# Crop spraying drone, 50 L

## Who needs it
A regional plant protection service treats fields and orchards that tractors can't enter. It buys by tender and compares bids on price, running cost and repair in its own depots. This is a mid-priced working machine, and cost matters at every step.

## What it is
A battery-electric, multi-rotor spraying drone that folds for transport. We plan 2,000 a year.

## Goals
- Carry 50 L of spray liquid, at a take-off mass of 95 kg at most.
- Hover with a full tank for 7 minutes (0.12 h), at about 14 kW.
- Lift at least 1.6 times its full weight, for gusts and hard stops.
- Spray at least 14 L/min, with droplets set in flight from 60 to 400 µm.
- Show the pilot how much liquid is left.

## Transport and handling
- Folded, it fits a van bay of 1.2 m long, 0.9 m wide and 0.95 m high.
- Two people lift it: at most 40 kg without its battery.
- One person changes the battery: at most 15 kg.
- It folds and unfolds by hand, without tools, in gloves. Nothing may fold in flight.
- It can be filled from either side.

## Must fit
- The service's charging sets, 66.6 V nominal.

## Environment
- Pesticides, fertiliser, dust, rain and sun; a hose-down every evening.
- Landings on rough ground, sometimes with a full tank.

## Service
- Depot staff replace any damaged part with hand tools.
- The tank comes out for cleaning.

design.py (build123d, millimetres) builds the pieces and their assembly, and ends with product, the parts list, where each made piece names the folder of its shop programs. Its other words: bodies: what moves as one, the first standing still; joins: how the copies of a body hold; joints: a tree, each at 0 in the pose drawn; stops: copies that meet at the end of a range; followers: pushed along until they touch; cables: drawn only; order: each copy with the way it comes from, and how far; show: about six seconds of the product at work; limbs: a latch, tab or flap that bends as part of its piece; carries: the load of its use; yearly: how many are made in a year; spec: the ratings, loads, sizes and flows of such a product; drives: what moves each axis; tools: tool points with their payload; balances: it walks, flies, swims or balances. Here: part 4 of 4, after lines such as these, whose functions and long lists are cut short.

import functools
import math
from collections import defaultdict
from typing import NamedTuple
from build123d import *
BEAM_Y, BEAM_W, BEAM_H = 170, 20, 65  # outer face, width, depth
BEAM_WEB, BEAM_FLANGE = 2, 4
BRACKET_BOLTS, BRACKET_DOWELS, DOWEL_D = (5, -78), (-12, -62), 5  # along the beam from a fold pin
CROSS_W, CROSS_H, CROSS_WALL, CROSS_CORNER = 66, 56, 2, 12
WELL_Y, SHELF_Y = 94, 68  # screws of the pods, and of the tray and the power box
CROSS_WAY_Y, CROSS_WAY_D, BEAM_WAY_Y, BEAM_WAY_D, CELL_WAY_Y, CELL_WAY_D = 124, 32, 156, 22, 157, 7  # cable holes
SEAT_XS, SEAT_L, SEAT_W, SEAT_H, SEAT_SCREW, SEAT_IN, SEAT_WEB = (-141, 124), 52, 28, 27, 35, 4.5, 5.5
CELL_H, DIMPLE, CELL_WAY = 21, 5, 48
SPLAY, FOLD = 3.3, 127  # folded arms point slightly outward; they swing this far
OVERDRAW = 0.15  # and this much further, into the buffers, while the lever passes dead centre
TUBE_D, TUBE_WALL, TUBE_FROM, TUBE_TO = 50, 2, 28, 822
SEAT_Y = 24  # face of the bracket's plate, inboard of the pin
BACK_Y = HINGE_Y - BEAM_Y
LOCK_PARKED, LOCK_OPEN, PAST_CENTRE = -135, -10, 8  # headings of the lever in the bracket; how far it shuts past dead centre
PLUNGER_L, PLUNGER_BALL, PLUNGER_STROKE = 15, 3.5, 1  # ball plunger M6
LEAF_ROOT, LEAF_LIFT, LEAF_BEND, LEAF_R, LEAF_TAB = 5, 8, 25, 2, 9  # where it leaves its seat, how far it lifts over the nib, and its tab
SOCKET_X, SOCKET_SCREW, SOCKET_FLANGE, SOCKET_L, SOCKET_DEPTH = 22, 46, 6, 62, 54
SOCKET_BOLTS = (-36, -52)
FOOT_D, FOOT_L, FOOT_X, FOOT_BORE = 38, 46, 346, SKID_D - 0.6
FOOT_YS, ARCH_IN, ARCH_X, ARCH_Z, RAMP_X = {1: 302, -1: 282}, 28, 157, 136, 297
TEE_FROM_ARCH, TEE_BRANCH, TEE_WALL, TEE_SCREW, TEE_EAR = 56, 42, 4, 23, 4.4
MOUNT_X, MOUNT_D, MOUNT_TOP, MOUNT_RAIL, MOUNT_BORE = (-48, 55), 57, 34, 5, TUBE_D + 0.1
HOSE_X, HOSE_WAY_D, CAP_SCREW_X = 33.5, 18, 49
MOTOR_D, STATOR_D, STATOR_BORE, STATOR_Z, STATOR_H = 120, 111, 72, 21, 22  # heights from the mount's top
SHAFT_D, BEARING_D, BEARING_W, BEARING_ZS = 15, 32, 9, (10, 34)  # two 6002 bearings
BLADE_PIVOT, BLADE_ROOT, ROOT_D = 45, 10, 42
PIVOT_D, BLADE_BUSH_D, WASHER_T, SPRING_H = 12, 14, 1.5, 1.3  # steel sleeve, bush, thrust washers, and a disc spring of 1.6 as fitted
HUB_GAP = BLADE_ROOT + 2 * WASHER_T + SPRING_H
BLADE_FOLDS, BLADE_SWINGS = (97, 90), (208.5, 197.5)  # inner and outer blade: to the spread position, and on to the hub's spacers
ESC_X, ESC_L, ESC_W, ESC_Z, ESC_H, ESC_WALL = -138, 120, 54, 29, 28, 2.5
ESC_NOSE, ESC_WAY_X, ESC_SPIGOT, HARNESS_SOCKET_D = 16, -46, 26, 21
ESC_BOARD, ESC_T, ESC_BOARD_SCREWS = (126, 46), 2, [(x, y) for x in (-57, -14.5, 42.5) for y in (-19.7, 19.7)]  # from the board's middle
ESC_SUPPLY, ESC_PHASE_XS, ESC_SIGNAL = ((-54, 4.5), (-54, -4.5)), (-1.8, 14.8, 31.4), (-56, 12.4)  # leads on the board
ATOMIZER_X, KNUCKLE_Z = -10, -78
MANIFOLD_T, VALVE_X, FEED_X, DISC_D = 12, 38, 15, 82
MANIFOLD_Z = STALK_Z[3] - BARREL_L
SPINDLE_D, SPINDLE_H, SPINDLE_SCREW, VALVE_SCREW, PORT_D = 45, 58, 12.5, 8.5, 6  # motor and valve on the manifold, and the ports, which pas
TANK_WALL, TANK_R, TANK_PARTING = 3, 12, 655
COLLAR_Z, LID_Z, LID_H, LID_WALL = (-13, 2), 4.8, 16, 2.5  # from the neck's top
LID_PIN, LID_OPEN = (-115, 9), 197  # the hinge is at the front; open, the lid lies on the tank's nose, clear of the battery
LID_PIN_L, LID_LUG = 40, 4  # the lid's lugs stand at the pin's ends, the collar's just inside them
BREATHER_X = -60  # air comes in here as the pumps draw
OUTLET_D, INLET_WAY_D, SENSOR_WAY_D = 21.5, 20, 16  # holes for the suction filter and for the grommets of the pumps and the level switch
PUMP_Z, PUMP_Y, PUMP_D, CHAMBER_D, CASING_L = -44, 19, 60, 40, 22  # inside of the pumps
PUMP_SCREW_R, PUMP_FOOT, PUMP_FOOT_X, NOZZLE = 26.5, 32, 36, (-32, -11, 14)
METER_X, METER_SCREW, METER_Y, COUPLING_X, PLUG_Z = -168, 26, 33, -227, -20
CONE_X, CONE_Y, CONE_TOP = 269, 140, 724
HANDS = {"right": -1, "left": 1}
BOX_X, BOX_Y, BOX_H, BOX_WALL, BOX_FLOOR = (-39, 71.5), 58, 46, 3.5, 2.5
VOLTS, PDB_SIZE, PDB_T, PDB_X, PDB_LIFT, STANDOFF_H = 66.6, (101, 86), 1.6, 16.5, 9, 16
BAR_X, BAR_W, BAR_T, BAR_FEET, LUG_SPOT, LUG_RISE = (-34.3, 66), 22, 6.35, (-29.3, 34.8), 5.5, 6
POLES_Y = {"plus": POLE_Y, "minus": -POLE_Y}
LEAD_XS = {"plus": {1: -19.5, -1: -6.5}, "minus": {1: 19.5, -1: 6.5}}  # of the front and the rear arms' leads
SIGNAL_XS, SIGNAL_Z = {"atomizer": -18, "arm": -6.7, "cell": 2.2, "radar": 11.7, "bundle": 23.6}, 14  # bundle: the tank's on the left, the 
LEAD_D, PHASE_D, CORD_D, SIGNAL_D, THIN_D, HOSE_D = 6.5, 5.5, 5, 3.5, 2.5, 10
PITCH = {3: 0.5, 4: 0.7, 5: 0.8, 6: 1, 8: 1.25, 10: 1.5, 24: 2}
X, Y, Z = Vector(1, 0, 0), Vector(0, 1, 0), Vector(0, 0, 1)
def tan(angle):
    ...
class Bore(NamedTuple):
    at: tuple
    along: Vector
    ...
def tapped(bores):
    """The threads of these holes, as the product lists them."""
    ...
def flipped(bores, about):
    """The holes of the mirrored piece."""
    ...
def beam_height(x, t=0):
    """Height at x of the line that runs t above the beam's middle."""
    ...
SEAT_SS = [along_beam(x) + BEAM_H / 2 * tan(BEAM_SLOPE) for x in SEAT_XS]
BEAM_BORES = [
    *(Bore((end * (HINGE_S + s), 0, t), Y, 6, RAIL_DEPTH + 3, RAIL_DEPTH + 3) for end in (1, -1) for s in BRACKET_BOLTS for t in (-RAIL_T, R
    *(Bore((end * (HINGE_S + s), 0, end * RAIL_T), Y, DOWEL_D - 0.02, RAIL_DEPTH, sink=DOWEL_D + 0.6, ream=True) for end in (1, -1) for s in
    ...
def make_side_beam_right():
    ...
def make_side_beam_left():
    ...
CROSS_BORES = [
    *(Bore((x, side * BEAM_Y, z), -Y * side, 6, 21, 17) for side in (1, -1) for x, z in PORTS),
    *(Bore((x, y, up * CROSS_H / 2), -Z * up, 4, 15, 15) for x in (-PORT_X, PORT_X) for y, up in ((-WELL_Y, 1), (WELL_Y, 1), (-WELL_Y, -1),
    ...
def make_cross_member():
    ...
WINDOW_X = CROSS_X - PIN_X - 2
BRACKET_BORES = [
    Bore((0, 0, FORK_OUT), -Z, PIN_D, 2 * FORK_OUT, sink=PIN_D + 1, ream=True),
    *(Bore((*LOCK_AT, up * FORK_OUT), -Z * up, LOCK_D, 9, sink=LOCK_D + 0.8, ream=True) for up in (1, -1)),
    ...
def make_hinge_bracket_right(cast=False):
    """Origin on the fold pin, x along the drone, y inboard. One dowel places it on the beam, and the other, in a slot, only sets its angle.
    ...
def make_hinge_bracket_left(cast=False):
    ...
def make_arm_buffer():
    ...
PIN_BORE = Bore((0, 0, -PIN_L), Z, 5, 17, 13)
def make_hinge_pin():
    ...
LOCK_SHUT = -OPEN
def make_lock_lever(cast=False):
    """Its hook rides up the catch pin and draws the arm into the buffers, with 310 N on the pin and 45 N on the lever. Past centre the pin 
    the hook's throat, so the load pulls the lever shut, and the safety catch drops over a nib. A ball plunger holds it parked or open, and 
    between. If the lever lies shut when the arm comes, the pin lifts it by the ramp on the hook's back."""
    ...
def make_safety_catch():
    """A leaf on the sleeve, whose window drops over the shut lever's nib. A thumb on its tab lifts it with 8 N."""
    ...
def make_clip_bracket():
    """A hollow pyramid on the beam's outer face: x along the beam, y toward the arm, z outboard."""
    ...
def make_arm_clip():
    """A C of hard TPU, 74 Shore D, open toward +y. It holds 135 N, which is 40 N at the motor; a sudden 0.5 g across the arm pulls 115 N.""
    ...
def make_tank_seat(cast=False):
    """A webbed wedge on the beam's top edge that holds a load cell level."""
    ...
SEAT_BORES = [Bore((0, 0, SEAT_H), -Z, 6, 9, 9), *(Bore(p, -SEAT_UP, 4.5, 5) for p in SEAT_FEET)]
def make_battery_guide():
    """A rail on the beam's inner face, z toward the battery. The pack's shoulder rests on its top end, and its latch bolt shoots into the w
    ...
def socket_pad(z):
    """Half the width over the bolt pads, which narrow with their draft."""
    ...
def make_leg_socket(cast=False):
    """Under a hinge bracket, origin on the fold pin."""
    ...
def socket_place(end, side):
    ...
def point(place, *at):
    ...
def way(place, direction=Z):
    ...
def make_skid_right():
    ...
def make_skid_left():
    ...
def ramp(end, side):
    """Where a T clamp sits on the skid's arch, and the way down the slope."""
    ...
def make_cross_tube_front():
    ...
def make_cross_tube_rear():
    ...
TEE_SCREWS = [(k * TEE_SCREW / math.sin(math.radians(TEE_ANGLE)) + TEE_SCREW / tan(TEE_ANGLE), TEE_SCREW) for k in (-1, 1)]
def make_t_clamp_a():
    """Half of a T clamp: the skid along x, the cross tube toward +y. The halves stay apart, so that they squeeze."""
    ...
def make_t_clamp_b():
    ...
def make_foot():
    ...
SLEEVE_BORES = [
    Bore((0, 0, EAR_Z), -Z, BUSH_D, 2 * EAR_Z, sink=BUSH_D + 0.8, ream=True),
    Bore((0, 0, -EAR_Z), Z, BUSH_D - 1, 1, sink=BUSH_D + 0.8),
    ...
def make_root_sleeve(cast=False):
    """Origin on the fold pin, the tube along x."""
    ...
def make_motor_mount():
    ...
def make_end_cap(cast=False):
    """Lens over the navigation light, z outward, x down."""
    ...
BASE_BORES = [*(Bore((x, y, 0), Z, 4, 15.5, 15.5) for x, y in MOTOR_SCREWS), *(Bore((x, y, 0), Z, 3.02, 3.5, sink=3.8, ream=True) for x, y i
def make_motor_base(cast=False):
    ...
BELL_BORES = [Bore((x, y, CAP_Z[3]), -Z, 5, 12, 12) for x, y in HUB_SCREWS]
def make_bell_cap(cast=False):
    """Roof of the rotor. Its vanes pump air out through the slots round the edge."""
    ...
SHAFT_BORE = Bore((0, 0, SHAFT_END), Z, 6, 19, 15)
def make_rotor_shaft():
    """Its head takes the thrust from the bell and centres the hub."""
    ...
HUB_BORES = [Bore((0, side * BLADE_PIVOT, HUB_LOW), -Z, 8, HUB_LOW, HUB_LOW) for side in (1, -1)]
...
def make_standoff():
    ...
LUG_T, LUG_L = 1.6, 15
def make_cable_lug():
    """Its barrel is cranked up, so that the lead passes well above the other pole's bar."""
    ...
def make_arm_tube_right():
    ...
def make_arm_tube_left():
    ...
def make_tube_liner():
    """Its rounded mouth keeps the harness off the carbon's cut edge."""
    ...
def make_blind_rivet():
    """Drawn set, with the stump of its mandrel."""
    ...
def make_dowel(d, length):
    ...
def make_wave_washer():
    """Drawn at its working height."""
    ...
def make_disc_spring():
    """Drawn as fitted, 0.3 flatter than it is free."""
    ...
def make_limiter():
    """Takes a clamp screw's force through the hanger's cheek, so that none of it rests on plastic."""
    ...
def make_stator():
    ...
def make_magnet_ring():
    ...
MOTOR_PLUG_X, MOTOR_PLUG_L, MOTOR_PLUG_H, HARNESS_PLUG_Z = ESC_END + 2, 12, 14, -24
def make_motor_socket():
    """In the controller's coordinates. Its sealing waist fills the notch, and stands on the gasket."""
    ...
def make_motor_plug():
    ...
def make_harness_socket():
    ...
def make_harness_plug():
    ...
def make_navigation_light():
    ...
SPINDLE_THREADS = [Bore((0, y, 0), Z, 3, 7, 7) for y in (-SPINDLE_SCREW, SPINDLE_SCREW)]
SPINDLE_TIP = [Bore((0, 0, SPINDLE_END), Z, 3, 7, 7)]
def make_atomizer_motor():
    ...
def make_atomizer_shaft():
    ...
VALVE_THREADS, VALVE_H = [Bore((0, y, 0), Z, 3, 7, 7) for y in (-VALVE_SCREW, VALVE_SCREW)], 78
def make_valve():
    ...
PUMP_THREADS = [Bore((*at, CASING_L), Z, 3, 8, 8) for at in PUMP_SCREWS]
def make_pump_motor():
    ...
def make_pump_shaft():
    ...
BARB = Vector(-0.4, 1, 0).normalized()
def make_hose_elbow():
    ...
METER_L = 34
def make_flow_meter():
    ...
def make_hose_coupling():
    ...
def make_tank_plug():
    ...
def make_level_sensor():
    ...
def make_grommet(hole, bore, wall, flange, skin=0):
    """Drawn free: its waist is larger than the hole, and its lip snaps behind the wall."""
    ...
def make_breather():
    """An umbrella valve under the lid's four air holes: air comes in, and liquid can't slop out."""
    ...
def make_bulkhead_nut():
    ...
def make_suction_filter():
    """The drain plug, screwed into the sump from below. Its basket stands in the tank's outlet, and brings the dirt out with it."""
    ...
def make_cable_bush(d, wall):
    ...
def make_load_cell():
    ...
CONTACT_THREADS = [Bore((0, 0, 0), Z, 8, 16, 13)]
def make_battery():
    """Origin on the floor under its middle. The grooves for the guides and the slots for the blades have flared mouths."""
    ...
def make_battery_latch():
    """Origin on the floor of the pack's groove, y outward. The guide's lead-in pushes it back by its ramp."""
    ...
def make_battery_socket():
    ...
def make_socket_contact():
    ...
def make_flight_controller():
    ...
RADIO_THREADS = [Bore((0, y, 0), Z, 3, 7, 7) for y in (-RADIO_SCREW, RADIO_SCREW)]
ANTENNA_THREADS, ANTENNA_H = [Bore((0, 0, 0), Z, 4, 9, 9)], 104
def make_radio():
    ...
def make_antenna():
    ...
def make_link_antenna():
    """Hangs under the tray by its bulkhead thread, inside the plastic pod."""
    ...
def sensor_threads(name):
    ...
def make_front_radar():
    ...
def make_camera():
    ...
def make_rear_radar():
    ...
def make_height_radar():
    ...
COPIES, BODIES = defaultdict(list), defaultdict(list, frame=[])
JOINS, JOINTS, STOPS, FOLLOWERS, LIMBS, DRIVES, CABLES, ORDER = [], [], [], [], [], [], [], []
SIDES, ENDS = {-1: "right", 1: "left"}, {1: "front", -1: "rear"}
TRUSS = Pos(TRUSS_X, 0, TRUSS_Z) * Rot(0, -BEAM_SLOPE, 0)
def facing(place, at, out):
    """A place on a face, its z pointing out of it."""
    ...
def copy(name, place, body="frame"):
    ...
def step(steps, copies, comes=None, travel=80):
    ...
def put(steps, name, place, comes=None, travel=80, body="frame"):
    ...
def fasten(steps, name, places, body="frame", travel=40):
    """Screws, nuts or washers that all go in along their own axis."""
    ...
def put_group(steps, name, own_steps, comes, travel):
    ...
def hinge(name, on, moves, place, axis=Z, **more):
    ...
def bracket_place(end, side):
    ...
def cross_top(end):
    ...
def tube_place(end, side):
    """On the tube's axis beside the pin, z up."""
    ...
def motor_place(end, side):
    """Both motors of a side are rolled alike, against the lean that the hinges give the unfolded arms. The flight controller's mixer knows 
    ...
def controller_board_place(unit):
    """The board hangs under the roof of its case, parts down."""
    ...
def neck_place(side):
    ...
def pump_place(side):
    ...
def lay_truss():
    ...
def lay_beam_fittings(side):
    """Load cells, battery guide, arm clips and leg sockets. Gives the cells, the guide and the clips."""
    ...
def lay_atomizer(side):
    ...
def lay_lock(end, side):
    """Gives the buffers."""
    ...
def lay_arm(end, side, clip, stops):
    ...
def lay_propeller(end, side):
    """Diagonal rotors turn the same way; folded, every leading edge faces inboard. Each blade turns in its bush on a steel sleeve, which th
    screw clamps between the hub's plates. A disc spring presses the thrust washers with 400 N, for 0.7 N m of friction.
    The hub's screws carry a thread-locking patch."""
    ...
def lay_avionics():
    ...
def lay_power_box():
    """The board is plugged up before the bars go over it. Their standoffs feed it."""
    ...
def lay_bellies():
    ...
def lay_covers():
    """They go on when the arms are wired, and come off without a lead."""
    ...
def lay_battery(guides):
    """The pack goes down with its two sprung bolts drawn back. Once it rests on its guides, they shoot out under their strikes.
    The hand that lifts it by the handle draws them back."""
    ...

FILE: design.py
def lay_gear():
    skids, down = {}, way(socket_place(1, 1), -Z)
    for side in SIDES:
        own = []
        skids[side] = put(own, f"Skid {SIDES[side]}", Location())
        for end in ENDS:
            foot = copy("Foot", Pos(end * FOOT_X, side * FOOT_YS[end], FOOT_D / 2) * Rot(0, 90, 0))
            own.append({"put": [foot], "along": skids[side]})
            JOINS.append([foot, skids[side], "press"])
        put_group(ORDER, f"{SIDES[side]} skid", own, down, 120)
        for end in ENDS:
            fasten(ORDER, "Button screw M5x45", [facing(socket_place(end, side), (SOCKET_X, side * socket_pad(z + 4.5), z), Y * side)
                                                 for z in SOCKET_BOLTS], travel=60)
            fasten(ORDER, "Lock nut M5", [facing(socket_place(end, side), (SOCKET_X, -side * socket_pad(z + 4.5), z), Y * -side)
                                          for z in SOCKET_BOLTS], travel=12)
    for end in ENDS:
        centre = ramp(end, 1)[0]
        put(ORDER, f"Cross tube {ENDS[end]}", Pos(centre.X, 0, centre.Z) * Rot(90, 0, 0), Z)
        for side in SIDES:
            at, along = ramp(end, side)
            tee = Plane(at, x_dir=along, z_dir=along.cross(Y * -side)).location
            for name, k in (("T clamp A", 1), ("T clamp B", -1)):
                put(ORDER, name, tee, way(tee, Z * k), 40)
            top = math.copysign(1, way(tee).Z)
            fasten(ORDER, "Screw M4x16", [facing(tee, (x, y, top * TEE_EAR), Z * top) for x, y in TEE_SCREWS])
            fasten(ORDER, "Lock nut M4", [facing(tee, (x, y, -top * TEE_EAR), Z * -top) for x, y in TEE_SCREWS])


def lay_tank(cells):
    steps, below = [], way(FLOOR, -Z)
    tank = put(steps, "Tank", Location())
    JOINS.append([sump := put(steps, "Sump", FLOOR, below, 40), tank, "weld"])
    collars = {side: put(steps, "Filler collar", neck_place(side), Z, 50) for side in SIDES}
    JOINS.extend([collar, tank, "weld"] for collar in collars.values())
    JOINS.extend([put(steps, "Corner guard", tank_corner(side), way(tank_corner(side)), 30), tank, "weld"] for side in SIDES)
    drain = FLOOR * Pos(*DRAIN.at)
    put(own := [], "Suction filter", drain)
    put(own, "Drain seal", drain * Pos(0, 0, -0.75), -below, 80)
    put_group(steps, "drain plug", own, below, 70)
    for name, spot in zip(("Hose coupling", "Hose coupling", "Tank plug"), BULKHEAD):  # undone to lift the tank out
        put(steps, name, fitting := facing(FLOOR, (COUPLING_X, *spot), X), way(FLOOR, -X), 30)
        fasten(steps, "Bulkhead nut", [fitting * Pos(0, 0, 4)], travel=14)
    put(steps, "Flow meter", FLOOR * Pos(METER_X, 0, METER_Z), below, 40)
    fasten(steps, "Tapping screw 3.5x13", [facing(FLOOR, (x, y, METER_Z - 3), -Z) for x, y in METER_BOSSES])
    for side in SIDES:
        pump, own, wheel, out = pump_place(side), [], f"{SIDES[side]} impeller", Y * side
        motor, shaft = copy("Pump motor", pump), copy("Pump shaft", pump, wheel)
        step(own, [motor, shaft])
        JOINS.append([put(own, "Impeller", pump, -out, 30, wheel), shaft, "press"])
        put(own, "Casing seal", pump * Pos(0, 0, CASING_L - 0.575), -out, 40)
        put(own, f"Pump casing {SIDES[side]}", pump, -out, 40)
        fasten(own, "Screw M3x10", [facing(pump, (x, y, CASING_L - 4), -Z) for x, y in PUMP_SCREWS])
        JOINS.append([put(steps, "Inlet grommet", pump * Pos(0, 0, -2.1), out, 30), sump, "snap"])
        put_group(steps, f"{SIDES[side]} pump", own, out, 60)
        fasten(steps, "Tapping screw 3.5x13", [facing(pump, (x, PUMP_FOOT - 3.3, 11), -Y) for x in (-PUMP_FOOT_X, PUMP_FOOT_X)])
        put(steps, "Hose elbow", pump * Pos(-side * NOZZLE[0], *NOZZLE[1:]) * Rot(0, 180 if side > 0 else 0, 0), way(FLOOR, -X), 20)
        hinge(wheel, "frame", wheel, pump)
        DRIVES.append({"joint": wheel, "by": [motor, shaft], "rated": 0.04, "peak": 0.1, "speed": 45000})  # 30 W at 7500 rpm: about 8 L/min against 0.85 bar
        neck, lid = neck_place(side), f"{SIDES[side]} lid"
        collar = collars[side]
        JOINS.append([put(steps, "Lid gasket", neck * Pos(0, 0, COLLAR_Z[1]), Z, 20), collar, "press"])
        JOINS.append([put(steps, "Strainer", neck * Pos(0, 0, COLLAR_Z[1]), Z, 70), collar, "rests"])
        cover = put(own := [], "Filler lid", neck, body=lid)
        JOINS.append([put(own, "Breather", neck * Pos(BREATHER_X, 0, LID_Z + LID_H - LID_WALL), -Z, 30, lid), cover, "snap"])
        steps.extend([{"group": lid, "steps": own}, {"put": ["@" + lid], "path": [[-1.8, 0, 0], [0, 0, 50]]}])  # past the barb, before the pin goes in
        pivot = neck * Pos(LID_PIN[0], 0, LID_PIN[1])
        JOINS.append([put(steps, f"Knurled pin 3x{LID_PIN_L}", facing(pivot, out * -LID_PIN_L / 2, out), out, 60, lid), cover, "press"])
        LIMBS.append({"name": f"{lid} catch", "of": cover, "box": [[TAB_X - 0.3, -10, TAB_END - 2], [TAB_X + TAB_FLARE + 2, 10, LID_Z - 0.2]],
                      "at": list(point(neck, TAB_X + TAB_T / 2, 0, LID_Z)), "axis": list(way(neck, -Y)), "range": [0, 6]})
        hinge(lid, "frame", lid, pivot, -Y, range=[0, LID_OPEN], holds_by=[cover, collar], after={f"{lid} catch": 6})
        STOPS.append({"joint": lid, "at": LID_OPEN, "between": [cover, tank]})
    JOINS.append([grommet := put(steps, "Sensor grommet", LEVEL_SENSOR, way(LEVEL_SENSOR), 30), tank, "snap"])
    JOINS.append([put(steps, "Level sensor", LEVEL_SENSOR, way(LEVEL_SENSOR), 30), grommet, "press"])
    put_group(ORDER, "tank", steps, Z, 620)
    JOINS.extend([tank, cell, "rests"] for cell in cells)


lay_truss()
FITTINGS = {side: lay_beam_fittings(side) for side in SIDES}
LOCKS = {(end, side): lay_lock(end, side) for end in (-1, 1) for side in SIDES}
lay_avionics()
lay_bellies()
for (end, side), buffers in LOCKS.items():
    lay_arm(end, side, FITTINGS[side][2][end], buffers)
lay_power_box()
lay_covers()
lay_gear()
for side in SIDES:
    lay_atomizer(side)
lay_tank([cell for side in SIDES for cell in FITTINGS[side][0]])
for end in (-1, 1):
    for side in SIDES:
        lay_propeller(end, side)
lay_battery({side: FITTINGS[side][1] for side in SIDES})

# ================================================================ cables and hoses inside the pods, beams and arms
# Supply rails
#   66.6 V, 205 A in full hover, 570 A at full thrust: battery, blade socket, two copper bus bars. None of the rotors' current crosses a circuit board.
#     The pack has the main fuse, lifting it out cuts everything, and the radio disarms the motors.
#   66.6 V, 19 A: from the bars through their standoffs to the power board, where each branch has a fuse that breaks 1500 A.
#   12 V, 3.3 A, avionics: a converter of its own on the power board, backed up through a diode by the next. The trunk takes it to the flight controller,
#     whose fused outputs feed the radio and the front sensors.
#   12 V, 3.3 A, sensors: a second converter, with a fuse for each socket. Each controller board makes its own 12 V.
# Two CAN buses, both in the trunk: one for the rotors alone, one for sprayer and sensors. Every cable has a socket to itself.
# Loads
#   Rotor motors, 80 A a phase in full hover (51 A from the battery), 144 A at full thrust, 170 A peak: three leads and a plug from the controller on
#     each arm. Its harness plug takes a pair of 8 AWG leads from the bars and a CAN cable: from the power board behind, the flight controller in front.
#   Navigation lights: a pair from each harness plug.
#   Atomizers, 8.5 A: a six-pole socket of the power board, with fused supply and CAN for each motor's driver, which also switches the valve.
#   Pumps, 0.5 A each, flow meter and low-level switch: a six-pole socket with 66.6 V, 12 V and CAN, to the tank's plug, where they branch.
#   Rear load cells, rear and height radars: four-pole sockets of the power board. Front load cells, front radar, camera, radio and satellite antennas:
#     sockets of the flight controller. The radio has a coaxial lead to each of its two whips.
# Hoses: polyurethane, 10 x 7.5, which bends to a radius of 25.
POLE_COLOURS, PALE = ("#8c2420 rubber", "black rubber"), "#d9dadc rubber"
FOLD_LANES = {"plus": (-3.5, 7), "minus": (3.5, 7), "signal": (0, 0), "hose": (-4, -8.5), "atomizer": (4.5, -8)}  # outward and up from the middle of the bundle
BEAM_LANES = {"plus": (0, 6.4), "minus": (0, -6.4), "trunk": (-1, 0), "cell": (6, 0)}
# where each cable comes down through the rear cross member's hole: along the drone, and outward
WAY_LANES = {("plus", 1): (-8.5, 6), ("plus", -1): (-3, 10.5), ("minus", -1): (4, 10), ("minus", 1): (9, 5),
             "atomizer": (-9.5, -3), "arm": (-4, 0), "cell": (0.5, 2), "radar": (3, -9), "bundle": (9, -4)}
BOX, SHELF = cross_top(-1), cross_top(1)


def on(place, *spots):
    return [point(place, *spot) for spot in spots]


def cable(d, *runs, finish="black rubber"):
    """Each run is a body and the corners that the cable follows on it. Between two runs it hangs free."""
    through = []
    for body, *corners in runs:
        corners = [Vector(c) for c in corners]
        legs = [b - a for a, b in zip(corners, corners[1:])]
        need = [0, *(3.3 * d * tan(a.get_angle(b) / 2) for a, b in zip(legs, legs[1:])), 0]
        share = [min(1, leg.length / (a + b + 1)) for leg, a, b in zip(legs, need, need[1:])]
        back = [0, *(n * min(a, b) for n, a, b in zip(need[1:], share, share[1:])), 0]
        for k, leg in enumerate(legs):
            along = leg.normalized()
            ends = [corners[k] + along * back[k], corners[k + 1] - along * back[k + 1]]
            through += [[body, list(p), list(along)] for p in ends[:1 + ((ends[1] - ends[0]).length > 2)]]
    CABLES.append({"d": d, "finish": finish, "through": through})


def through_fold(d, end, side, lane, inside, outside, **more):
    """From the cross member through the bracket's window, and in a loop into the tube, where the slack slides as the arm unfolds."""
    (u, w), k = FOLD_LANES[lane], 1 if end != side else -1
    corner = [BACK_Y + 46] if lane == "hose" else [BACK_Y + 14] if lane in BEAM_LANES and end > 0 else []
    window = on(bracket_place(end, side), *((WINDOW_X - 2 + u, y, k * w) for y in (*corner, SEAT_Y - 2)))
    mouth = on(tube_place(end, side), *((x, k * u, w or 13) for x in (TUBE_FROM, 3 * TUBE_FROM)))
    cable(d, ("frame", *inside, *window), (f"{ENDS[end]} {SIDES[side]} arm", *mouth, *outside), **more)


def from_box(side, lane, x, y, z, low):
    """Out through the foam, between the cover's wells, and down to low in the cross member's hole."""
    u, v = WAY_LANES[lane]
    return on(BOX, (x, side * y, z), (x, side * (BOX_Y + 10), z), (0.6 * x, side * WELL_Y, z - 0.2 * (z - SIGNAL_Z)), (u, side * (CROSS_WAY_Y + v), 0.6 * z + 5),
              (u, side * (CROSS_WAY_Y + v), low))


def from_board(side, name, low=-CROSS_H / 2):
    return from_box(side, name, SIGNAL_XS[name], PDB_SIZE[1] / 2 - 2, SIGNAL_Z, low)


def along_beam_lane(side, lane):
    u, w = BEAM_LANES[lane]
    return [point(cross_top(end), -end * x, side * (BEAM_WAY_Y + u), w - CROSS_H / 2) for end, x in ((-1, 5), (-1, 36), (1, 36))]


def from_controller(side, plug, lane):
    return on(SHELF, *((FC_X + FC_PLUGS[plug], side * y, FC_PLUG_Z) for y in (60, 72)), (lane, side * (WELL_Y + 6), FC_PLUG_Z),
              (lane, side * CROSS_WAY_Y, FC_PLUG_Z), (lane, side * CROSS_WAY_Y, -CROSS_H / 2))


def wire_arm(end, side):
    name, unit = f"{ENDS[end]} {SIDES[side]}", motor_place(end, side)
    arm, floor, board = f"{name} arm", unit * Pos(ESC_X, 0, ESC_Z), controller_board_place(unit)
    to_plug = lambda y, z: on(floor, (ESC_WAY_X - 70, y, z), (ESC_WAY_X - math.sqrt(11 ** 2 - y ** 2), y, z))
    for pole, (x, y), colour in zip(POLES_Y, ESC_SUPPLY, POLE_COLOURS):
        inside = from_box(side, (pole, end), LEAD_XS[pole][end], side * POLES_Y[pole] + LUG_SPOT + LUG_L, LEAD_Z, -7 if end > 0 else -CROSS_H / 2)
        through_fold(LEAD_D, end, side, pole, inside + (along_beam_lane(side, pole) if end > 0 else []), to_plug(-y, -15), finish=colour)
        cable(LEAD_D, (arm, point(floor, ESC_WAY_X, -y, 3), point(board, x, y, ESC_T)), finish=colour)
    through_fold(SIGNAL_D, end, side, "signal", from_controller(side, "arm", 4) if end > 0 else from_board(side, "arm"), to_plug(0, -20))
    cable(SIGNAL_D, (arm, point(floor, ESC_WAY_X - 6, -7.5, 3), point(board, *ESC_SIGNAL, ESC_T + 4)))
    cable(THIN_D, (arm, point(floor, ESC_WAY_X + 11, 0, -13), *on(unit, (20, 0, 16), (MOUNT_X[1] - 3, 0, 3))))
    for x, k in zip(ESC_PHASE_XS, (1, 0, -1)):
        cable(PHASE_D, (arm, point(board, x, 0, ESC_T), *on(floor, (ESC_MID + x + 5, 6 * k, 5), (ESC_END - 9, 6 * k, 7))))
        foot = point(floor, MOTOR_PLUG_X + 8, 12.5 * k, MOTOR_PLUG_H)
        cable(PHASE_D, (arm, foot, point(unit, -51 if k else -52, 16 * k, MOUNT_TOP + STATOR_Z - 4)))  # up through a vent of the motor's base


def plumb_atomizer(side):
    """Pump, flow meter, coupling, under the beam into the rear pod, through the arm and down to the valve."""
    arm, unit, y, z = f"rear {SIDES[side]} arm", motor_place(-1, side), side * METER_Y, PLUG_Z
    barb = lambda s: (NOZZLE[0] - 8 + BARB.X * s, side * (PUMP_Y + NOZZLE[2]), PUMP_Z + NOZZLE[1] + BARB.Y * s)
    cable(HOSE_D, ("frame", *on(FLOOR, barb(26), barb(53), (METER_X + 56, y, z), (METER_X + METER_L, y, z))), finish=PALE)
    inside = [*on(FLOOR, (METER_X - METER_L, y, z), (COUPLING_X - 49, y, z)), (-193, side * 160, 406), (-353, side * 160, 420),
              (-368, side * 146, 378), point(cross_top(-1), 2, side * (CROSS_WAY_Y - 4), -113)]
    valve_x, valve_top = ATOMIZER_X + VALVE_X, MANIFOLD_Z + VALVE_H
    outside = on(unit, (-110, -2.3, -8.5), (HOSE_X, -2.3, 7), (HOSE_X, -2.3, -50), (valve_x, 0, valve_top + 20), (valve_x, 0, valve_top))
    through_fold(HOSE_D, -1, side, "hose", inside, outside, finish=PALE)
    entry = STALK_BORES[1].at[2]
    to_motor = lambda y: on(unit, (HOSE_X - 13.5, y, entry), (ATOMIZER_X - 4, y, entry), (ATOMIZER_X - 4, y, MANIFOLD_Z + SPINDLE_H))
    outside = on(unit, (HOSE_X, 5.1, -6), (HOSE_X, 5.1, -50), (HOSE_X - 9.5, 3, -96)) + to_motor(1.4)
    through_fold(CORD_D, -1, side, "atomizer", from_board(side, "atomizer"), outside)
    cable(THIN_D, (arm, *on(unit, (valve_x + 10.5, -4, MANIFOLD_Z + 56), (valve_x + 10.5, -4, valve_top + 4),
                            (valve_x + 2, -9, entry)), *to_motor(-2.2)))


def wire_tank():
    front = (COUPLING_X + 12, 0, PLUG_Z)
    under_beam = [(-186, 151, 410), (-358, 151.5, 419), (-376, 118, 395)]
    cable(CORD_D, ("frame", *on(FLOOR, *((COUPLING_X - s, 0, PLUG_Z) for s in (18, 46))), *under_beam, *from_board(1, "bundle", -95)[::-1]))
    cable(THIN_D, ("frame", *on(FLOOR, front, (METER_X - 30, 9, PLUG_Z), (METER_X - 20, 9, METER_Z - 9))))
    for side in SIDES:
        cable(CORD_D, ("frame", *on(FLOOR, front, (-205, side * 10, -7), (-192, side * 31, -5), (-90, side * 42, -3), (-16, side * 86, -3),
                                    (-4, side * 86, PUMP_Z + PUMP_D / 2 - 2))))
    under = on(FLOOR, front, (-205, -8, -6), (-192, -22, -4), (-70, -40, -2.5), (30, -40, -2.5), (60, -32, -9))
    cable(4, ("frame", *under, (140, -30, 238), (163, -30, 248), (178, -30, 276), *on(LEVEL_SENSOR, (0, -45, 5), (0, -14, 5))))


def wire_pods():
    cable(CORD_D, ("frame", *from_board(-1, "bundle", -9), *along_beam_lane(-1, "trunk"), point(SHELF, -9, 1 - BEAM_WAY_Y, -CROSS_H / 2),
                   *from_controller(-1, "bundle", -9)[::-1]))
    for side in SIDES:
        for end, x, s in zip((-1, 1), SEAT_XS, SEAT_SS):
            seat = Pos(x, side * CELL_Y, beam_height(x, BEAM_H / 2) + SEAT_H)
            hole = on(TRUSS, *((s + end * CELL_WAY, side * CELL_WAY_Y, t) for t in (BEAM_H / 2 + 14, 6)))
            board = from_controller(side, "cell", -2) if end > 0 else from_board(side, "cell")
            lane = on(cross_top(end), *((-end * k, side * (BEAM_WAY_Y + BEAM_LANES["cell"][0]), BEAM_LANES["cell"][1] - CROSS_H / 2)
                                        for k in (36, 2)))
            cable(THIN_D, ("frame", *on(seat, (end * 8, 0, 3), (end * 34, -side * 6, 3)), *hole, *lane, *board[::-1]))
        cable(THIN_D, ("frame", *from_controller(side, "antenna", MAST_X)[:3], point(SHELF, MAST_X, side * (CONE_Y - 7), 10)))
        cable(THIN_D, ("frame", *on(SHELF, *((RADIO_X, side * y, z) for y, z in ((20, TRAY_T + 26), (20, 42), (WHIP_Y, 42), (WHIP_Y, 14))))))
    for name, (end, x, _) in SENSORS.items():
        foot, side = point(chin(end), x, 0, 0), 1 if name in ("Camera", "Rear radar") else -1
        if end < 0:
            top = [point(BOX, 0, side * 60, -100), *from_board(side, "radar", -88)[::-1]]
        else:
            top = on(SHELF, (72, side * 76, -30), (72, side * 76, FC_PLUG_Z), (FC_X + FC_PLUGS["sensor"], side * 76, FC_PLUG_Z)) + from_controller(side, "sensor", 0)[:1]
        cable(SIGNAL_D, ("frame", foot, foot + Z * 24, *top))
    plug = FC_X + FC_PLUGS["bundle"]
    cable(SIGNAL_D, ("frame", *on(SHELF, (plug, 60, FC_PLUG_Z), (plug, 76, FC_PLUG_Z), (plug, 76, 48), (20, 0, 52), (RADIO_X, 0, 52), (RADIO_X, 0, TRAY_T + 26))))


for side in SIDES:
    for end in ENDS:
        wire_arm(end, side)
    plumb_atomizer(side)
wire_tank()
wire_pods()

# ================================================================ assembly
def placed(piece, name):
    return [place * piece for place in COPIES[name]]


if __name__ == "__main__":
    assembly = Compound(children=[
        *placed(make_side_beam_right(), "Side beam right"),  # Side beam right
        *placed(make_hinge_bracket_right(), "Hinge bracket right"),  # Hinge bracket right
        *placed(make_side_beam_left(), "Side beam left"),  # Side beam left
        *placed(make_hinge_bracket_left(), "Hinge bracket left"),  # Hinge bracket left
        *placed(make_cross_member(), "Cross member"),  # Cross member
        *placed(make_tank_seat(), "Tank seat"),  # Tank seat
        *placed(make_load_cell(), "Load cell"),  # Load cell
        *placed(make_battery_guide(), "Battery guide"),  # Battery guide
        *placed(make_clip_bracket(), "Clip bracket"),  # Clip bracket
        *placed(make_arm_clip(), "Arm clip"),  # Arm clip
        *placed(make_leg_socket(), "Leg socket"),  # Leg socket
        *placed(make_arm_buffer(), "Arm buffer"),  # Arm buffer
        *placed(make_lock_lever(), "Lock lever"),  # Lock lever
        *placed(make_plunger_body(), "Plunger body"),  # Plunger body
        *placed(make_plunger_ball(), "Plunger ball"),  # Plunger ball
        *placed(make_avionics_tray(), "Avionics tray"),  # Avionics tray
        *placed(make_antenna(), "Antenna"),  # Antenna
        *placed(make_radio(), "Radio"),  # Radio
        *placed(make_link_antenna(), "Link antenna"),  # Link antenna
        *placed(make_damper_pad(), "Damper pad"),  # Damper pad
        *placed(make_flight_controller(), "Flight controller"),  # Flight controller
        *placed(make_power_box(), "Power box"),  # Power box
        *placed(make_power_board(), "Power board"),  # Power board
        *placed(make_cable_entry(), "Cable entry"),  # Cable entry
        *placed(make_bus_bar_plus(), "Bus bar plus"),  # Bus bar plus
        *placed(make_bus_bar_minus(), "Bus bar minus"),  # Bus bar minus
        *placed(make_cable_lug(), "Cable lug"),  # Cable lug
        *placed(make_power_lid(), "Power lid"),  # Power lid
        *placed(make_power_liner(), "Power liner"),  # Power liner
        *placed(make_front_belly(), "Front belly"),  # Front belly
        *placed(make_front_radar(), "Front radar"),  # Front radar
        *placed(make_camera(), "Camera"),  # Camera
        *placed(make_rear_belly(), "Rear belly"),  # Rear belly
        *placed(make_rear_radar(), "Rear radar"),  # Rear radar
        *placed(make_height_radar(), "Height radar"),  # Height radar
        *placed(make_rear_cover(), "Rear cover"),  # Rear cover
        *placed(make_battery_socket(), "Battery socket"),  # Battery socket
        *placed(make_socket_contact(), "Socket contact"),  # Socket contact
        *placed(make_front_cover(), "Front cover"),  # Front cover
        *placed(make_root_sleeve(), "Root sleeve"),  # Root sleeve
        *placed(make_arm_tube_right(), "Arm tube right"),  # Arm tube right
        *placed(make_arm_tube_left(), "Arm tube left"),  # Arm tube left
        *placed(make_tube_liner(), "Tube liner"),  # Tube liner
        *placed(make_safety_catch(), "Safety catch"),  # Safety catch
        *placed(make_controller_saddle(), "Controller saddle"),  # Controller saddle
        *placed(make_controller_gasket(), "Controller gasket"),  # Controller gasket
        *placed(make_harness_socket(), "Harness socket"),  # Harness socket
        *placed(make_harness_plug(), "Harness plug"),  # Harness plug
        *placed(make_controller_case(), "Controller case"),  # Controller case
        *placed(make_thermal_pad(), "Thermal pad"),  # Thermal pad
        *placed(make_controller_board(), "Controller board"),  # Controller board
        *placed(make_motor_socket(), "Motor socket"),  # Motor socket
        *placed(make_motor_plug(), "Motor plug"),  # Motor plug
        *placed(make_controller_strap(), "Controller strap"),  # Controller strap
        *placed(make_motor_mount(), "Motor mount"),  # Motor mount
        *placed(make_motor_base(), "Motor base"),  # Motor base
        *placed(make_stator(), "Stator"),  # Stator
        *placed(make_bell_cap(), "Bell cap"),  # Bell cap
        *placed(make_magnet_ring(), "Magnet ring"),  # Magnet ring
        *placed(make_rotor_shaft(), "Rotor shaft"),  # Rotor shaft
        *placed(make_end_cap(), "End cap"),  # End cap
        *placed(make_navigation_light(), "Navigation light"),  # Navigation light
        *placed(make_atomizer_hanger(), "Atomizer hanger"),  # Atomizer hanger
        *placed(make_hinge_pin(), "Hinge pin"),  # Hinge pin
        *placed(make_skid_right(), "Skid right"),  # Skid right
        *placed(make_foot(), "Foot"),  # Foot
        *placed(make_skid_left(), "Skid left"),  # Skid left
        *placed(make_cross_tube_front(), "Cross tube front"),  # Cross tube front
        *placed(make_t_clamp_a(), "T clamp A"),  # T clamp A
        *placed(make_t_clamp_b(), "T clamp B"),  # T clamp B
        *placed(make_cross_tube_rear(), "Cross tube rear"),  # Cross tube rear
        *placed(make_atomizer_manifold(), "Atomizer manifold"),  # Atomizer manifold
        *placed(make_atomizer_motor(), "Atomizer motor"),  # Atomizer motor
        *placed(make_atomizer_shaft(), "Atomizer shaft"),  # Atomizer shaft
        *placed(make_valve(), "Valve"),  # Valve
        *placed(make_atomizer_barrel(), "Atomizer barrel"),  # Atomizer barrel
        *placed(make_atomizer_stalk(), "Atomizer stalk"),  # Atomizer stalk
        *placed(make_atomizer_disc(), "Atomizer disc"),  # Atomizer disc
        *placed(make_tank(), "Tank"),  # Tank
        *placed(make_sump(), "Sump"),  # Sump
        *placed(make_filler_collar(), "Filler collar"),  # Filler collar
        *placed(make_corner_guard(), "Corner guard"),  # Corner guard
        *placed(make_suction_filter(), "Suction filter"),  # Suction filter
        *placed(make_hose_coupling(), "Hose coupling"),  # Hose coupling
        *placed(make_bulkhead_nut(), "Bulkhead nut"),  # Bulkhead nut
        *placed(make_tank_plug(), "Tank plug"),  # Tank plug
        *placed(make_flow_meter(), "Flow meter"),  # Flow meter
        *placed(make_pump_motor(), "Pump motor"),  # Pump motor
        *placed(make_pump_shaft(), "Pump shaft"),  # Pump shaft
        *placed(make_impeller(), "Impeller"),  # Impeller
        *placed(make_pump_casing_right(), "Pump casing right"),  # Pump casing right
        *placed(make_hose_elbow(), "Hose elbow"),  # Hose elbow
        *placed(make_lid_gasket(), "Lid gasket"),  # Lid gasket
        *placed(make_strainer(), "Strainer"),  # Strainer
        *placed(make_filler_lid(), "Filler lid"),  # Filler lid
        *placed(make_breather(), "Breather"),  # Breather
        *placed(make_pump_casing_left(), "Pump casing left"),  # Pump casing left
        *placed(make_level_sensor(), "Level sensor"),  # Level sensor
        *placed(make_hub_plate(), "Hub plate"),  # Hub plate
        *placed(make_blade_cw(), "Blade CW"),  # Blade CW
        *placed(make_hub_cover(), "Hub cover"),  # Hub cover
        *placed(make_blade_ccw(), "Blade CCW"),  # Blade CCW
        *placed(make_battery(), "Battery"),  # Battery
        *placed(make_battery_latch(), "Battery latch"),  # Battery latch
        *placed(make_ring(SHAFT_D, 20.4, BEARING_W), "Bearing inner ring"),  # Bearing inner ring
        *placed(make_ring(20.5, BEARING_D, BEARING_W), "Bearing outer ring"),  # Bearing outer ring
        *placed(make_ring(SHAFT_D + 0.1, 20, BEARING_ZS[1] - BEARING_ZS[0] - BEARING_W), "Bearing spacer"),  # Bearing spacer
        *placed(make_ring(PIVOT_D + 0.04, BLADE_BUSH_D + 0.04, BLADE_ROOT), "Blade bush"),  # Blade bush
        *placed(make_grommet(HOSE_WAY_D, 15, 5.4, 1, skin=1), "Blind grommet"),  # Blind grommet
        *placed(make_blind_rivet(), "Blind rivet"),  # Blind rivet
        *placed(make_screw("ISO7380", 3, 16), "Button screw M3x16"),  # Button screw M3x16
        *placed(make_screw("ISO7380", 3, 6), "Button screw M3x6"),  # Button screw M3x6
        *placed(make_screw("ISO7380", 3, 8), "Button screw M3x8"),  # Button screw M3x8
        *placed(make_screw("ISO7380", 4, 8), "Button screw M4x8"),  # Button screw M4x8
        *placed(make_screw("ISO7380", 5, 16), "Button screw M5x16"),  # Button screw M5x16
        *placed(make_screw("ISO7380", 5, 35), "Button screw M5x35"),  # Button screw M5x35
        *placed(make_screw("ISO7380", 5, 45), "Button screw M5x45"),  # Button screw M5x45
        *placed(make_screw("ISO7380", 5, 8), "Button screw M5x8"),  # Button screw M5x8
        *placed(make_screw("ISO7380", 6, 12), "Button screw M6x12"),  # Button screw M6x12
        *placed(make_screw("ISO7380", 6, 45), "Button screw M6x45"),  # Button screw M6x45
        *placed(make_screw("ISO7380", 8, 25), "Button screw M8x25"),  # Button screw M8x25
        *placed(make_cable_bush(BEAM_WAY_D, CROSS_WALL), "Cable bush 22"),  # Cable bush 22
        *placed(make_cable_bush(CROSS_WAY_D, CROSS_WALL), "Cable bush 32"),  # Cable bush 32
        *placed(make_cable_bush(CELL_WAY_D, BEAM_FLANGE), "Cable bush 7"),  # Cable bush 7
        *placed(make_o_ring(43, 1.5), "Casing seal"),  # Casing seal
        *placed(make_limiter(), "Compression limiter"),  # Compression limiter
        *placed(make_screw("ISO10642", 5, 30), "Countersunk screw M5x30"),  # Countersunk screw M5x30
        *placed(make_screw("ISO10642", 6, 16), "Countersunk screw M6x16"),  # Countersunk screw M6x16
        *placed(make_screw("ISO10642", 8, 16), "Countersunk screw M8x16"),  # Countersunk screw M8x16
        *placed(make_disc_spring(), "Disc spring"),  # Disc spring
        *placed(make_dowel(3, 8), "Dowel 3x8"),  # Dowel 3x8
        *placed(make_dowel(DOWEL_D, 12), "Dowel 5x12"),  # Dowel 5x12
        *placed(make_o_ring(24, 2), "Drain seal"),  # Drain seal
        *placed(make_bush(), "Hinge bush"),  # Hinge bush
        *placed(make_grommet(HOSE_WAY_D, 15, 5.4, 1), "Hose grommet"),  # Hose grommet
        *placed(make_ring(5.3, 10, HUB_GAP), "Hub spacer"),  # Hub spacer

        *placed(make_grommet(INLET_WAY_D, 15.3, SUMP_T, 2), "Inlet grommet"),  # Inlet grommet
        *placed(make_ring(4, 5, -6), "Insert M4x6"),  # Insert M4x6
        *placed(make_knurled_pin(3, 40), "Knurled pin 3x40"),  # Knurled pin 3x40
        *placed(make_knurled_pin(6, 75), "Knurled pin 6x75"),  # Knurled pin 6x75
        *placed(make_knurled_pin(8, 60), "Knurled pin 8x60"),  # Knurled pin 8x60
        *placed(make_ring(6.4, 18, 1.6), "Large washer M6"),  # Large washer M6
        *placed(make_lock_nut(4), "Lock nut M4"),  # Lock nut M4
        *placed(make_lock_nut(5), "Lock nut M5"),  # Lock nut M5
        *placed(make_lock_nut(6), "Lock nut M6"),  # Lock nut M6
        *placed(make_ring(8.1, PIVOT_D - 0.02, HUB_GAP), "Pivot sleeve"),  # Pivot sleeve
        *placed(make_screw("ISO4762", 3, 10), "Screw M3x10"),  # Screw M3x10
        *placed(make_screw("ISO4762", 4, 10), "Screw M4x10"),  # Screw M4x10
        *placed(make_screw("ISO4762", 4, 12), "Screw M4x12"),  # Screw M4x12
        *placed(make_screw("ISO4762", 4, 16), "Screw M4x16"),  # Screw M4x16
        *placed(make_screw("ISO4762", 4, 20), "Screw M4x20"),  # Screw M4x20
        *placed(make_screw("ISO4762", 4, 30), "Screw M4x30"),  # Screw M4x30
        *placed(make_screw("ISO4762", 5, 16), "Screw M5x16"),  # Screw M5x16
        *placed(make_screw("ISO4762", 5, 8), "Screw M5x8"),  # Screw M5x8
        *placed(make_screw("ISO4762", 6, 12), "Screw M6x12"),  # Screw M6x12
        *placed(make_grommet(SENSOR_WAY_D, 11.5, TANK_WALL, 2), "Sensor grommet"),  # Sensor grommet
        *placed(make_screw("ISO4026", 8, 8), "Set screw M8x8"),  # Set screw M8x8
        *placed(make_standoff(), "Standoff M4x16"),  # Standoff M4x16
        *placed(make_screw("TAPPING", 2.9, 13), "Tapping screw 2.9x13"),  # Tapping screw 2.9x13
        *placed(make_screw("TAPPING", 3.5, 13), "Tapping screw 3.5x13"),  # Tapping screw 3.5x13
        *placed(make_screw("TAPPING", 4.2, 19), "Tapping screw 4.2x19"),  # Tapping screw 4.2x19
        *placed(make_ring(PIVOT_D + 0.2, 26, WASHER_T), "Thrust washer"),  # Thrust washer
        *placed(make_o_ring(8, 1.5), "Valve seal"),  # Valve seal
        *placed(make_wave_washer(), "Wave washer"),  # Wave washer
    ])


# ================================================================ product
ANODISED, COATED, NYLON, POD_GREY, STAINLESS = "#2b2c2e anodised aluminium", "#3a3b3d paint", "#343537 plastic", "#989ba0 plastic", "stainless steel"
MADE = {
    ("aluminium 6063-T6", "#46484b anodised aluminium"): ["Side beam right", "Side beam left", "Cross member"],
    ("aluminium 6063-T6", ANODISED): ["Motor mount", "Atomizer barrel"],
    ("aluminium 6061-T6", "#4a4b4e paint"): ["Skid right", "Skid left", "Cross tube front", "Cross tube rear"],
    ("aluminium 6061-T6", ANODISED): ["Atomizer manifold"],
    ("aluminium 7075-T6", ANODISED): ["Hub plate", "Hub cover"],
    ("aluminium 5052-H32", "aluminium"): ["Avionics tray"],
    ("aluminium A380", COATED): ["Hinge bracket right", "Hinge bracket left", "Root sleeve", "Lock lever", "Leg socket", "Tank seat", "Motor base",
                                 "Bell cap", "Controller case"],
    ("stainless steel 17-4PH", STAINLESS): ["Hinge pin"],
    ("stainless steel 303", STAINLESS): ["Rotor shaft"],
    ("PA6-GF30", NYLON): ["Clip bracket", "Battery guide", "T clamp A", "T clamp B", "Controller saddle", "Controller strap", "Blade CCW", "Blade CW",
                          "Atomizer hanger", "Atomizer stalk"],
    ("PA6-GF30 V0", NYLON): ["Power box", "Power lid"],
    ("copper", "tin-plated copper"): ["Bus bar plus", "Bus bar minus"],
    ("PP-GF30", NYLON): ["Atomizer disc", "Pump casing right", "Pump casing left", "Impeller"],
    ("PP", "#3f4043 plastic"): ["Filler lid", "Strainer"],
    ("HDPE", "#3f4043 plastic"): ["Filler collar"],
    ("ASA", POD_GREY): ["Front cover", "Front belly", "Rear cover", "Rear belly"],
    ("HDPE", "#dcdde0 plastic"): ["Tank"],
    ("HDPE", "#4a4b4e plastic"): ["Sump", "Corner guard"],
    ("PC", "clear"): ["End cap"],
    ("TPU", "black rubber"): ["Arm clip"],
    ("rubber EPDM", "#3f4043 rubber"): ["Foot", "Arm buffer"],
    ("stainless spring steel 301", STAINLESS): ["Safety catch"],
    ("silicone", "#7f9db5 rubber"): ["Thermal pad"],
    ("foam", "black foam"): ["Damper pad", "Lid gasket", "Controller gasket", "Power liner", "Cable entry"],
    ("FR4", "green"): ["Controller board", "Power board"],
}
TAPPED = {"Side beam right": BEAM_BORES, "Side beam left": flipped(BEAM_BORES, Plane.XY), "Cross member": CROSS_BORES,
          "Hinge bracket right": BRACKET_BORES, "Hinge bracket left": BRACKET_BORES,
          "Hinge pin": [PIN_BORE], "Tank seat": SEAT_BORES, "Root sleeve": SLEEVE_BORES, "Motor base": BASE_BORES, "Bell cap": BELL_BORES,
          "Rotor shaft": [SHAFT_BORE], "Hub plate": HUB_BORES,
          "Controller case": CASE_BORES, "Atomizer barrel": BARREL_BORES, "Atomizer manifold": MANIFOLD_BORES, "Pump casing right": CASING_BORES,
          "Sump": [DRAIN], "Bus bar plus": bus_bar_bores("plus"), "Bus bar minus": bus_bar_bores("minus"),
          "Pump casing left": flipped(CASING_BORES, Plane.YZ)}
PIECES = {name: {"folder": name.lower().replace(" ", "_"), "material": material, "finish": finish,
                 **({"threads": tapped(TAPPED[name])} if name in TAPPED else {})}
          for (material, finish), names in MADE.items() for name in names}
PIECES["Safety catch"]["flexible"] = True
STANDARDS = {"Screw": "ISO4762", "Button screw": "ISO7380", "Countersunk screw": "ISO10642", "Set screw": "ISO4026", "Tapping screw": "TAPPING",
             "Lock nut": "ISO10511", "Dowel": "ISO2338", "Insert": "INSERT"}
OTHER_FINISH = {"Countersunk screw": "blackened steel", "Insert": "brass"}
PIECES |= {name: {"bought": f"{STANDARDS[kind]} {size}", "finish": OTHER_FINISH.get(kind, STAINLESS)} for name in COPIES
           for kind, _, size in [name.rpartition(" ")] if kind in STANDARDS}


def unit(name, grams, finish="black plastic", bores=(), **more):
    return {"bought": name, "grams": grams, "finish": finish, **({"threads": tapped(bores)} if bores else {}), **more}


def stud(d, start, end):
    return [{"male": True, "d": d, "pitch": PITCH[d], "from": start, "to": end}]


BULKHEAD_THREAD = {"male": True, "d": 16, "pitch": 1.5, "from": [0, 0, 0.7], "to": [0, 0, 9]}
SOCKET = "sealed two-pole blade battery socket 100 V, 400 A continuous, 700 A for 10 s"
PACK = "lithium battery pack 18S 66.6 V 30 Ah, 20 C, in a hard case with two sprung latch bolts, with management board, protection, fuse and thermistor"
ROTOR_MOTOR = "frameless outrunner motor 111 x 22, 36N42P, 75 rpm/V, 66.6 V, 170 A peak"
DISC_MOTOR, PUMP_MOTOR = "sealed, liquid-cooled brushless motor 45 x 58 with CAN driver and valve output, 66.6 V, 560 W", "sealed brushless pump motor 60 x 60 with driver, shaft seal and knurled D shaft, 66.6 V 30 W"
PLUNGER = "ball plunger M6 x 15, socket, steel, 7 to 14 N"
PIECES |= {
    **{f"Arm tube {hand}": unit(f"carbon fibre tube 50 x 46 x 794, ends ground to 50 h8, chamfered and drilled, {hand} hand", 370,
                                "#3b3b3d carbon fibre", material="carbon fibre") for hand in HANDS},
    "Tube liner": unit("nylon end bush for a tube of 46 bore, with a rounded mouth", 4, material="PA66"),
    "Blind rivet": unit("stainless steel blind rivet 3.2 x 10, dome, grip 4.5 to 6.5", 0.9, "blackened steel", material="stainless steel", set=True),
    "Compression limiter": unit("flanged compression limiter M4, 6 x 3, flange 9", 0.6, STAINLESS, material="stainless steel"),
    "Blade bush": unit("wrapped composite bush 12 x 14 x 10", 3, "tin-plated steel", material="mild steel strip with sintered bronze and PTFE lining"),
    "Thrust washer": unit("composite thrust washer 12 x 26 x 1.5", 4.5, "tin-plated steel", material="mild steel strip with sintered bronze and PTFE lining"),
    "Pivot sleeve": unit("hardened and ground stainless spacer sleeve, bore 8.1, outside 12 f7, 14.3 long", 7, STAINLESS, material="stainless steel 420"),
    "Disc spring": unit("disc spring DIN 2093 C, 25 x 12.2 x 0.7, stainless, 600 N", 2.05, STAINLESS, material="stainless spring steel 301", flexible=True),
    "Wave washer": unit("wave spring washer for a bearing of 32, 31.6 x 26.4 x 0.4, 50 N", 0.74, "steel", material="spring steel", flexible=True),
    "Hinge bush": unit("flanged composite bush 10 x 12 x 7, flange 18", 2.9, "tin-plated steel",
                       material="mild steel strip with sintered bronze and PTFE lining"),
    **{f"Knurled pin {d}x{length}": unit(f"knurled pin {d} x {length}, stainless steel, straight knurl at one end", round(6.2e-3 * d * d * length, 1),
                                         STAINLESS, material="stainless steel")
       for d, length in ((3, LID_PIN_L), (6, 75), (8, 60))},
    "Plunger body": unit(PLUNGER, 2.5, "blackened steel", material="mild steel", threads=stud(6, [0, 0, -PLUNGER_L], [0, 0, 0])),
    "Plunger ball": unit(PLUNGER, 0.2, "hardened steel", material="hardened steel"),
    "Bearing spacer": unit("ground steel spacer sleeve 15 x 20 x 15", 16, "steel", material="mild steel"),
    "Bearing outer ring": {"bought": "BEARING 6002"}, "Bearing inner ring": {"bought": "BEARING 6002"},
    "Stator": unit(ROTOR_MOTOR, 760, "copper"), "Magnet ring": unit(ROTOR_MOTOR, 250, "#77787c steel"),
    "Large washer M6": unit("large washer ISO7093 M6, 18 x 1.6", 2.8, STAINLESS, material="stainless steel"),
    "Hub spacer": unit("aluminium spacer sleeve, bore 5.3, outside 10, 14.3 long", 2.2, "aluminium", material="aluminium"),
    "Standoff M4x16": unit("male-female hexagon standoff M4 x 16 + 7, 7 across flats", 5.5, "brass", material="brass",
                           threads=stud(4, [0, 0, 0], [0, 0, -7]) + tapped([Bore((0, 0, STANDOFF_H), -Z, 4, 9, 9)])),
    "Cable lug": unit("cranked tubular cable lug 10 mm2, M5", 4, "tin-plated copper", material="copper"),
    **{f"Motor {half}": unit(f"keyed three-pole {half}, IP67, 100 V, 100 A continuous, 180 A peak", 16) for half in ("socket", "plug")},
    **{f"Harness {half}": unit(f"keyed {half}, IP67, 100 V, two poles of 150 A and five signal pins", 15) for half in ("socket", "plug")},
    "Link antenna": unit("dipole whip antenna 2.4 and 5.8 GHz with an M6 bulkhead thread", 9, threads=stud(6, [0, 0, 0], [0, 0, 9])),
    "Navigation light": unit("LED navigation light module 12 V 1 W", 6, "white plastic"),
    "Atomizer motor": unit(DISC_MOTOR, 330, ANODISED, SPINDLE_THREADS), "Atomizer shaft": unit(DISC_MOTOR, 9, STAINLESS, SPINDLE_TIP),
    "Valve": unit("solenoid shut-off valve 12 V 3 W, 6 mm bore", 60, NYLON, VALVE_THREADS),
    "Pump motor": unit(PUMP_MOTOR, 360, NYLON, PUMP_THREADS), "Pump shaft": unit(PUMP_MOTOR, 9, STAINLESS),
    "Valve seal": {"bought": "ORING 8x1.5", "material": "rubber FKM"}, "Casing seal": {"bought": "ORING 43x1.5", "material": "rubber FKM"},
    "Inlet grommet": unit("sealing grommet for a 20 mm hole and a 16 mm spigot, 3 mm wall", 2, "black rubber", material="rubber FKM"),
    "Sensor grommet": unit("sealing grommet for a 16 mm hole and a 12 mm stem, 3 mm wall", 1.5, "black rubber", material="rubber FKM"),
    "Hose grommet": unit("open grommet for an 18 mm hole, 15 mm bore, 5 mm wall", 1, "black rubber", material="rubber EPDM"),
    "Blind grommet": unit("blind grommet for an 18 mm hole, 5 mm wall", 1.2, "black rubber", material="rubber EPDM"),
    "Breather": unit("umbrella valve, 14 mm, opens at 3 mbar", 0.3, "black rubber", material="rubber FKM"),
    "Hose elbow": unit("hose elbow M10 to 8 mm barb, with thread sealant", 6, NYLON, material="PP", threads=stud(10, [0, 0, 0], [10, 0, 0])),
    "Flow meter": unit("two-line ultrasonic flow meter 12 V 0.5 W", 110, NYLON),
    "Hose coupling": unit("bulkhead quick coupling for 10 mm hose", 8, "#d0d1d4 plastic", material="PP", threads=[BULKHEAD_THREAD]),
    "Tank plug": unit("sealed bulkhead connector, 6 poles, 100 V 5 A", 22, threads=[BULKHEAD_THREAD]),
    "Level sensor": unit("optical low-level switch 12 V 0.1 W, with a barbed 12 mm stem", 12),
    "Bulkhead nut": unit("nylon lock nut M16 x 1.5, 19 across flats", 1, NYLON, material="PA66",
                         threads=[BULKHEAD_THREAD | {"male": False, "to": [0, 0, 4.5], "from": [0, 0, 0]}]),
    "Suction filter": unit("drain plug M24 x 2 with a basket filter, 50 mesh", 14, NYLON, material="PP", threads=stud(24, [0, 0, 0], [0, 0, SUMP_FLOOR])),
    "Drain seal": {"bought": "ORING 24x2", "material": "rubber FKM"},
    **{name: unit(f"nylon snap bush for a {name.split()[-1]} mm hole", 1, material="PA66") for name in COPIES if name.startswith("Cable bush")},
    "Load cell": unit("button load cell 50 kg with CAN amplifier, 12 V 0.2 W, M6 stud", 25, "blackened steel",
                      threads=stud(6, [0, 0, 0], [0, 0, -6])),
    "Battery": unit(PACK, 13490, "#a6a9ad plastic"), "Battery latch": unit(PACK, 5),
    "Battery socket": unit(SOCKET, 60, NYLON), "Socket contact": unit(SOCKET, 100, "brass", CONTACT_THREADS, material="copper"),
    "Flight controller": unit("sealed flight controller with inertial unit, barometer, satellite receiver and fused outputs, 12 V 8 W", 300, ANODISED),
    "Radio": unit("sealed radio and video link 12 V 6 W", 70, ANODISED, RADIO_THREADS),
    "Antenna": unit("helical satellite antenna on a mast", 35, bores=ANTENNA_THREADS),
    **{name: unit(kind, grams, NYLON, sensor_threads(name)) for name, kind, grams in (("Front radar", "obstacle radar module 12 V 2.5 W", 110),
        ("Rear radar", "rear obstacle radar module 12 V 2.5 W", 130),
                                                                                    ("Height radar", "height radar module 12 V 2 W", 90),
                                                                                    ("Camera", "video camera 12 V 2 W", 60))},
}
CORNERS = [f"{end} {side}" for end in ENDS.values() for side in SIDES.values()]
every = lambda joint, value: {f"{corner} {joint}": value for corner in CORNERS}
SPINS = {"front right rotor": 1, "rear left rotor": 1, "front left rotor": -1, "rear right rotor": -1, "rear right disc": -2, "rear left disc": -2,
         "right impeller": -2, "left impeller": 2}
FLOWS = [{"of": "water", "bar": 1.2, "in": list(point(inlet, *a)), "out": list(point(outlet, *b)), "bore": bore} for side in SIDES
         for inlet, a, outlet, b, bore in (
    (FLOOR, (10, 0, PUMP_Z), COPIES["Hose elbow"][side > 0], tuple(BARB * 24 - X * 8), 5),  # from the sump through a pump; a hose leads on
    (COPIES["Valve"][side > 0], (0, 0, VALVE_H - 2), COPIES["Atomizer manifold"][side > 0], (FEED_X, 0, 1 - MANIFOLD_T), 5))]  # through a valve to the disc

product = {
    "name": "Folding 50 L crop spraying drone",
    "yearly": 2000,
    "pieces": PIECES,
    "bodies": BODIES,
    "joins": JOINS,
    "joints": JOINTS,
    "stops": STOPS,
    "followers": FOLLOWERS,
    "limbs": LIMBS,
    "drives": DRIVES,
    "tools": [{"on": "Tank-1", "at": [20, 0, 560], "payload_kg": 50}],
    "carries": [{"on": ["Tank-1"], "newtons": 490}],
    "balances": True,
    "cables": CABLES,
    "order": ORDER,
    "show": [
        {"move": every("lock", LOCK_OPEN - LOCK_PARKED), "seconds": 0.6},
        {"move": every("fold", FOLD + OVERDRAW) | every("catch", LEAF_LIFT), "seconds": 1.8},
        {"move": every("lock", LOCK_SHUT - LOCK_PARKED), "seconds": 0.4},
        {"move": every("fold", FOLD) | every("catch", 0) | every("inner blade", BLADE_FOLDS[0]) | every("outer blade", BLADE_FOLDS[1]), "seconds": 1},
        {"move": {joint: 1080 * turns for joint, turns in SPINS.items()}, "seconds": 3, "steady": True},
    ],
    "spec": {"size": [1066, None, 830], "grams": 45000, "volts": VOLTS, "watts": 14000, "run_hours": 0.12, "flows": FLOWS},
}
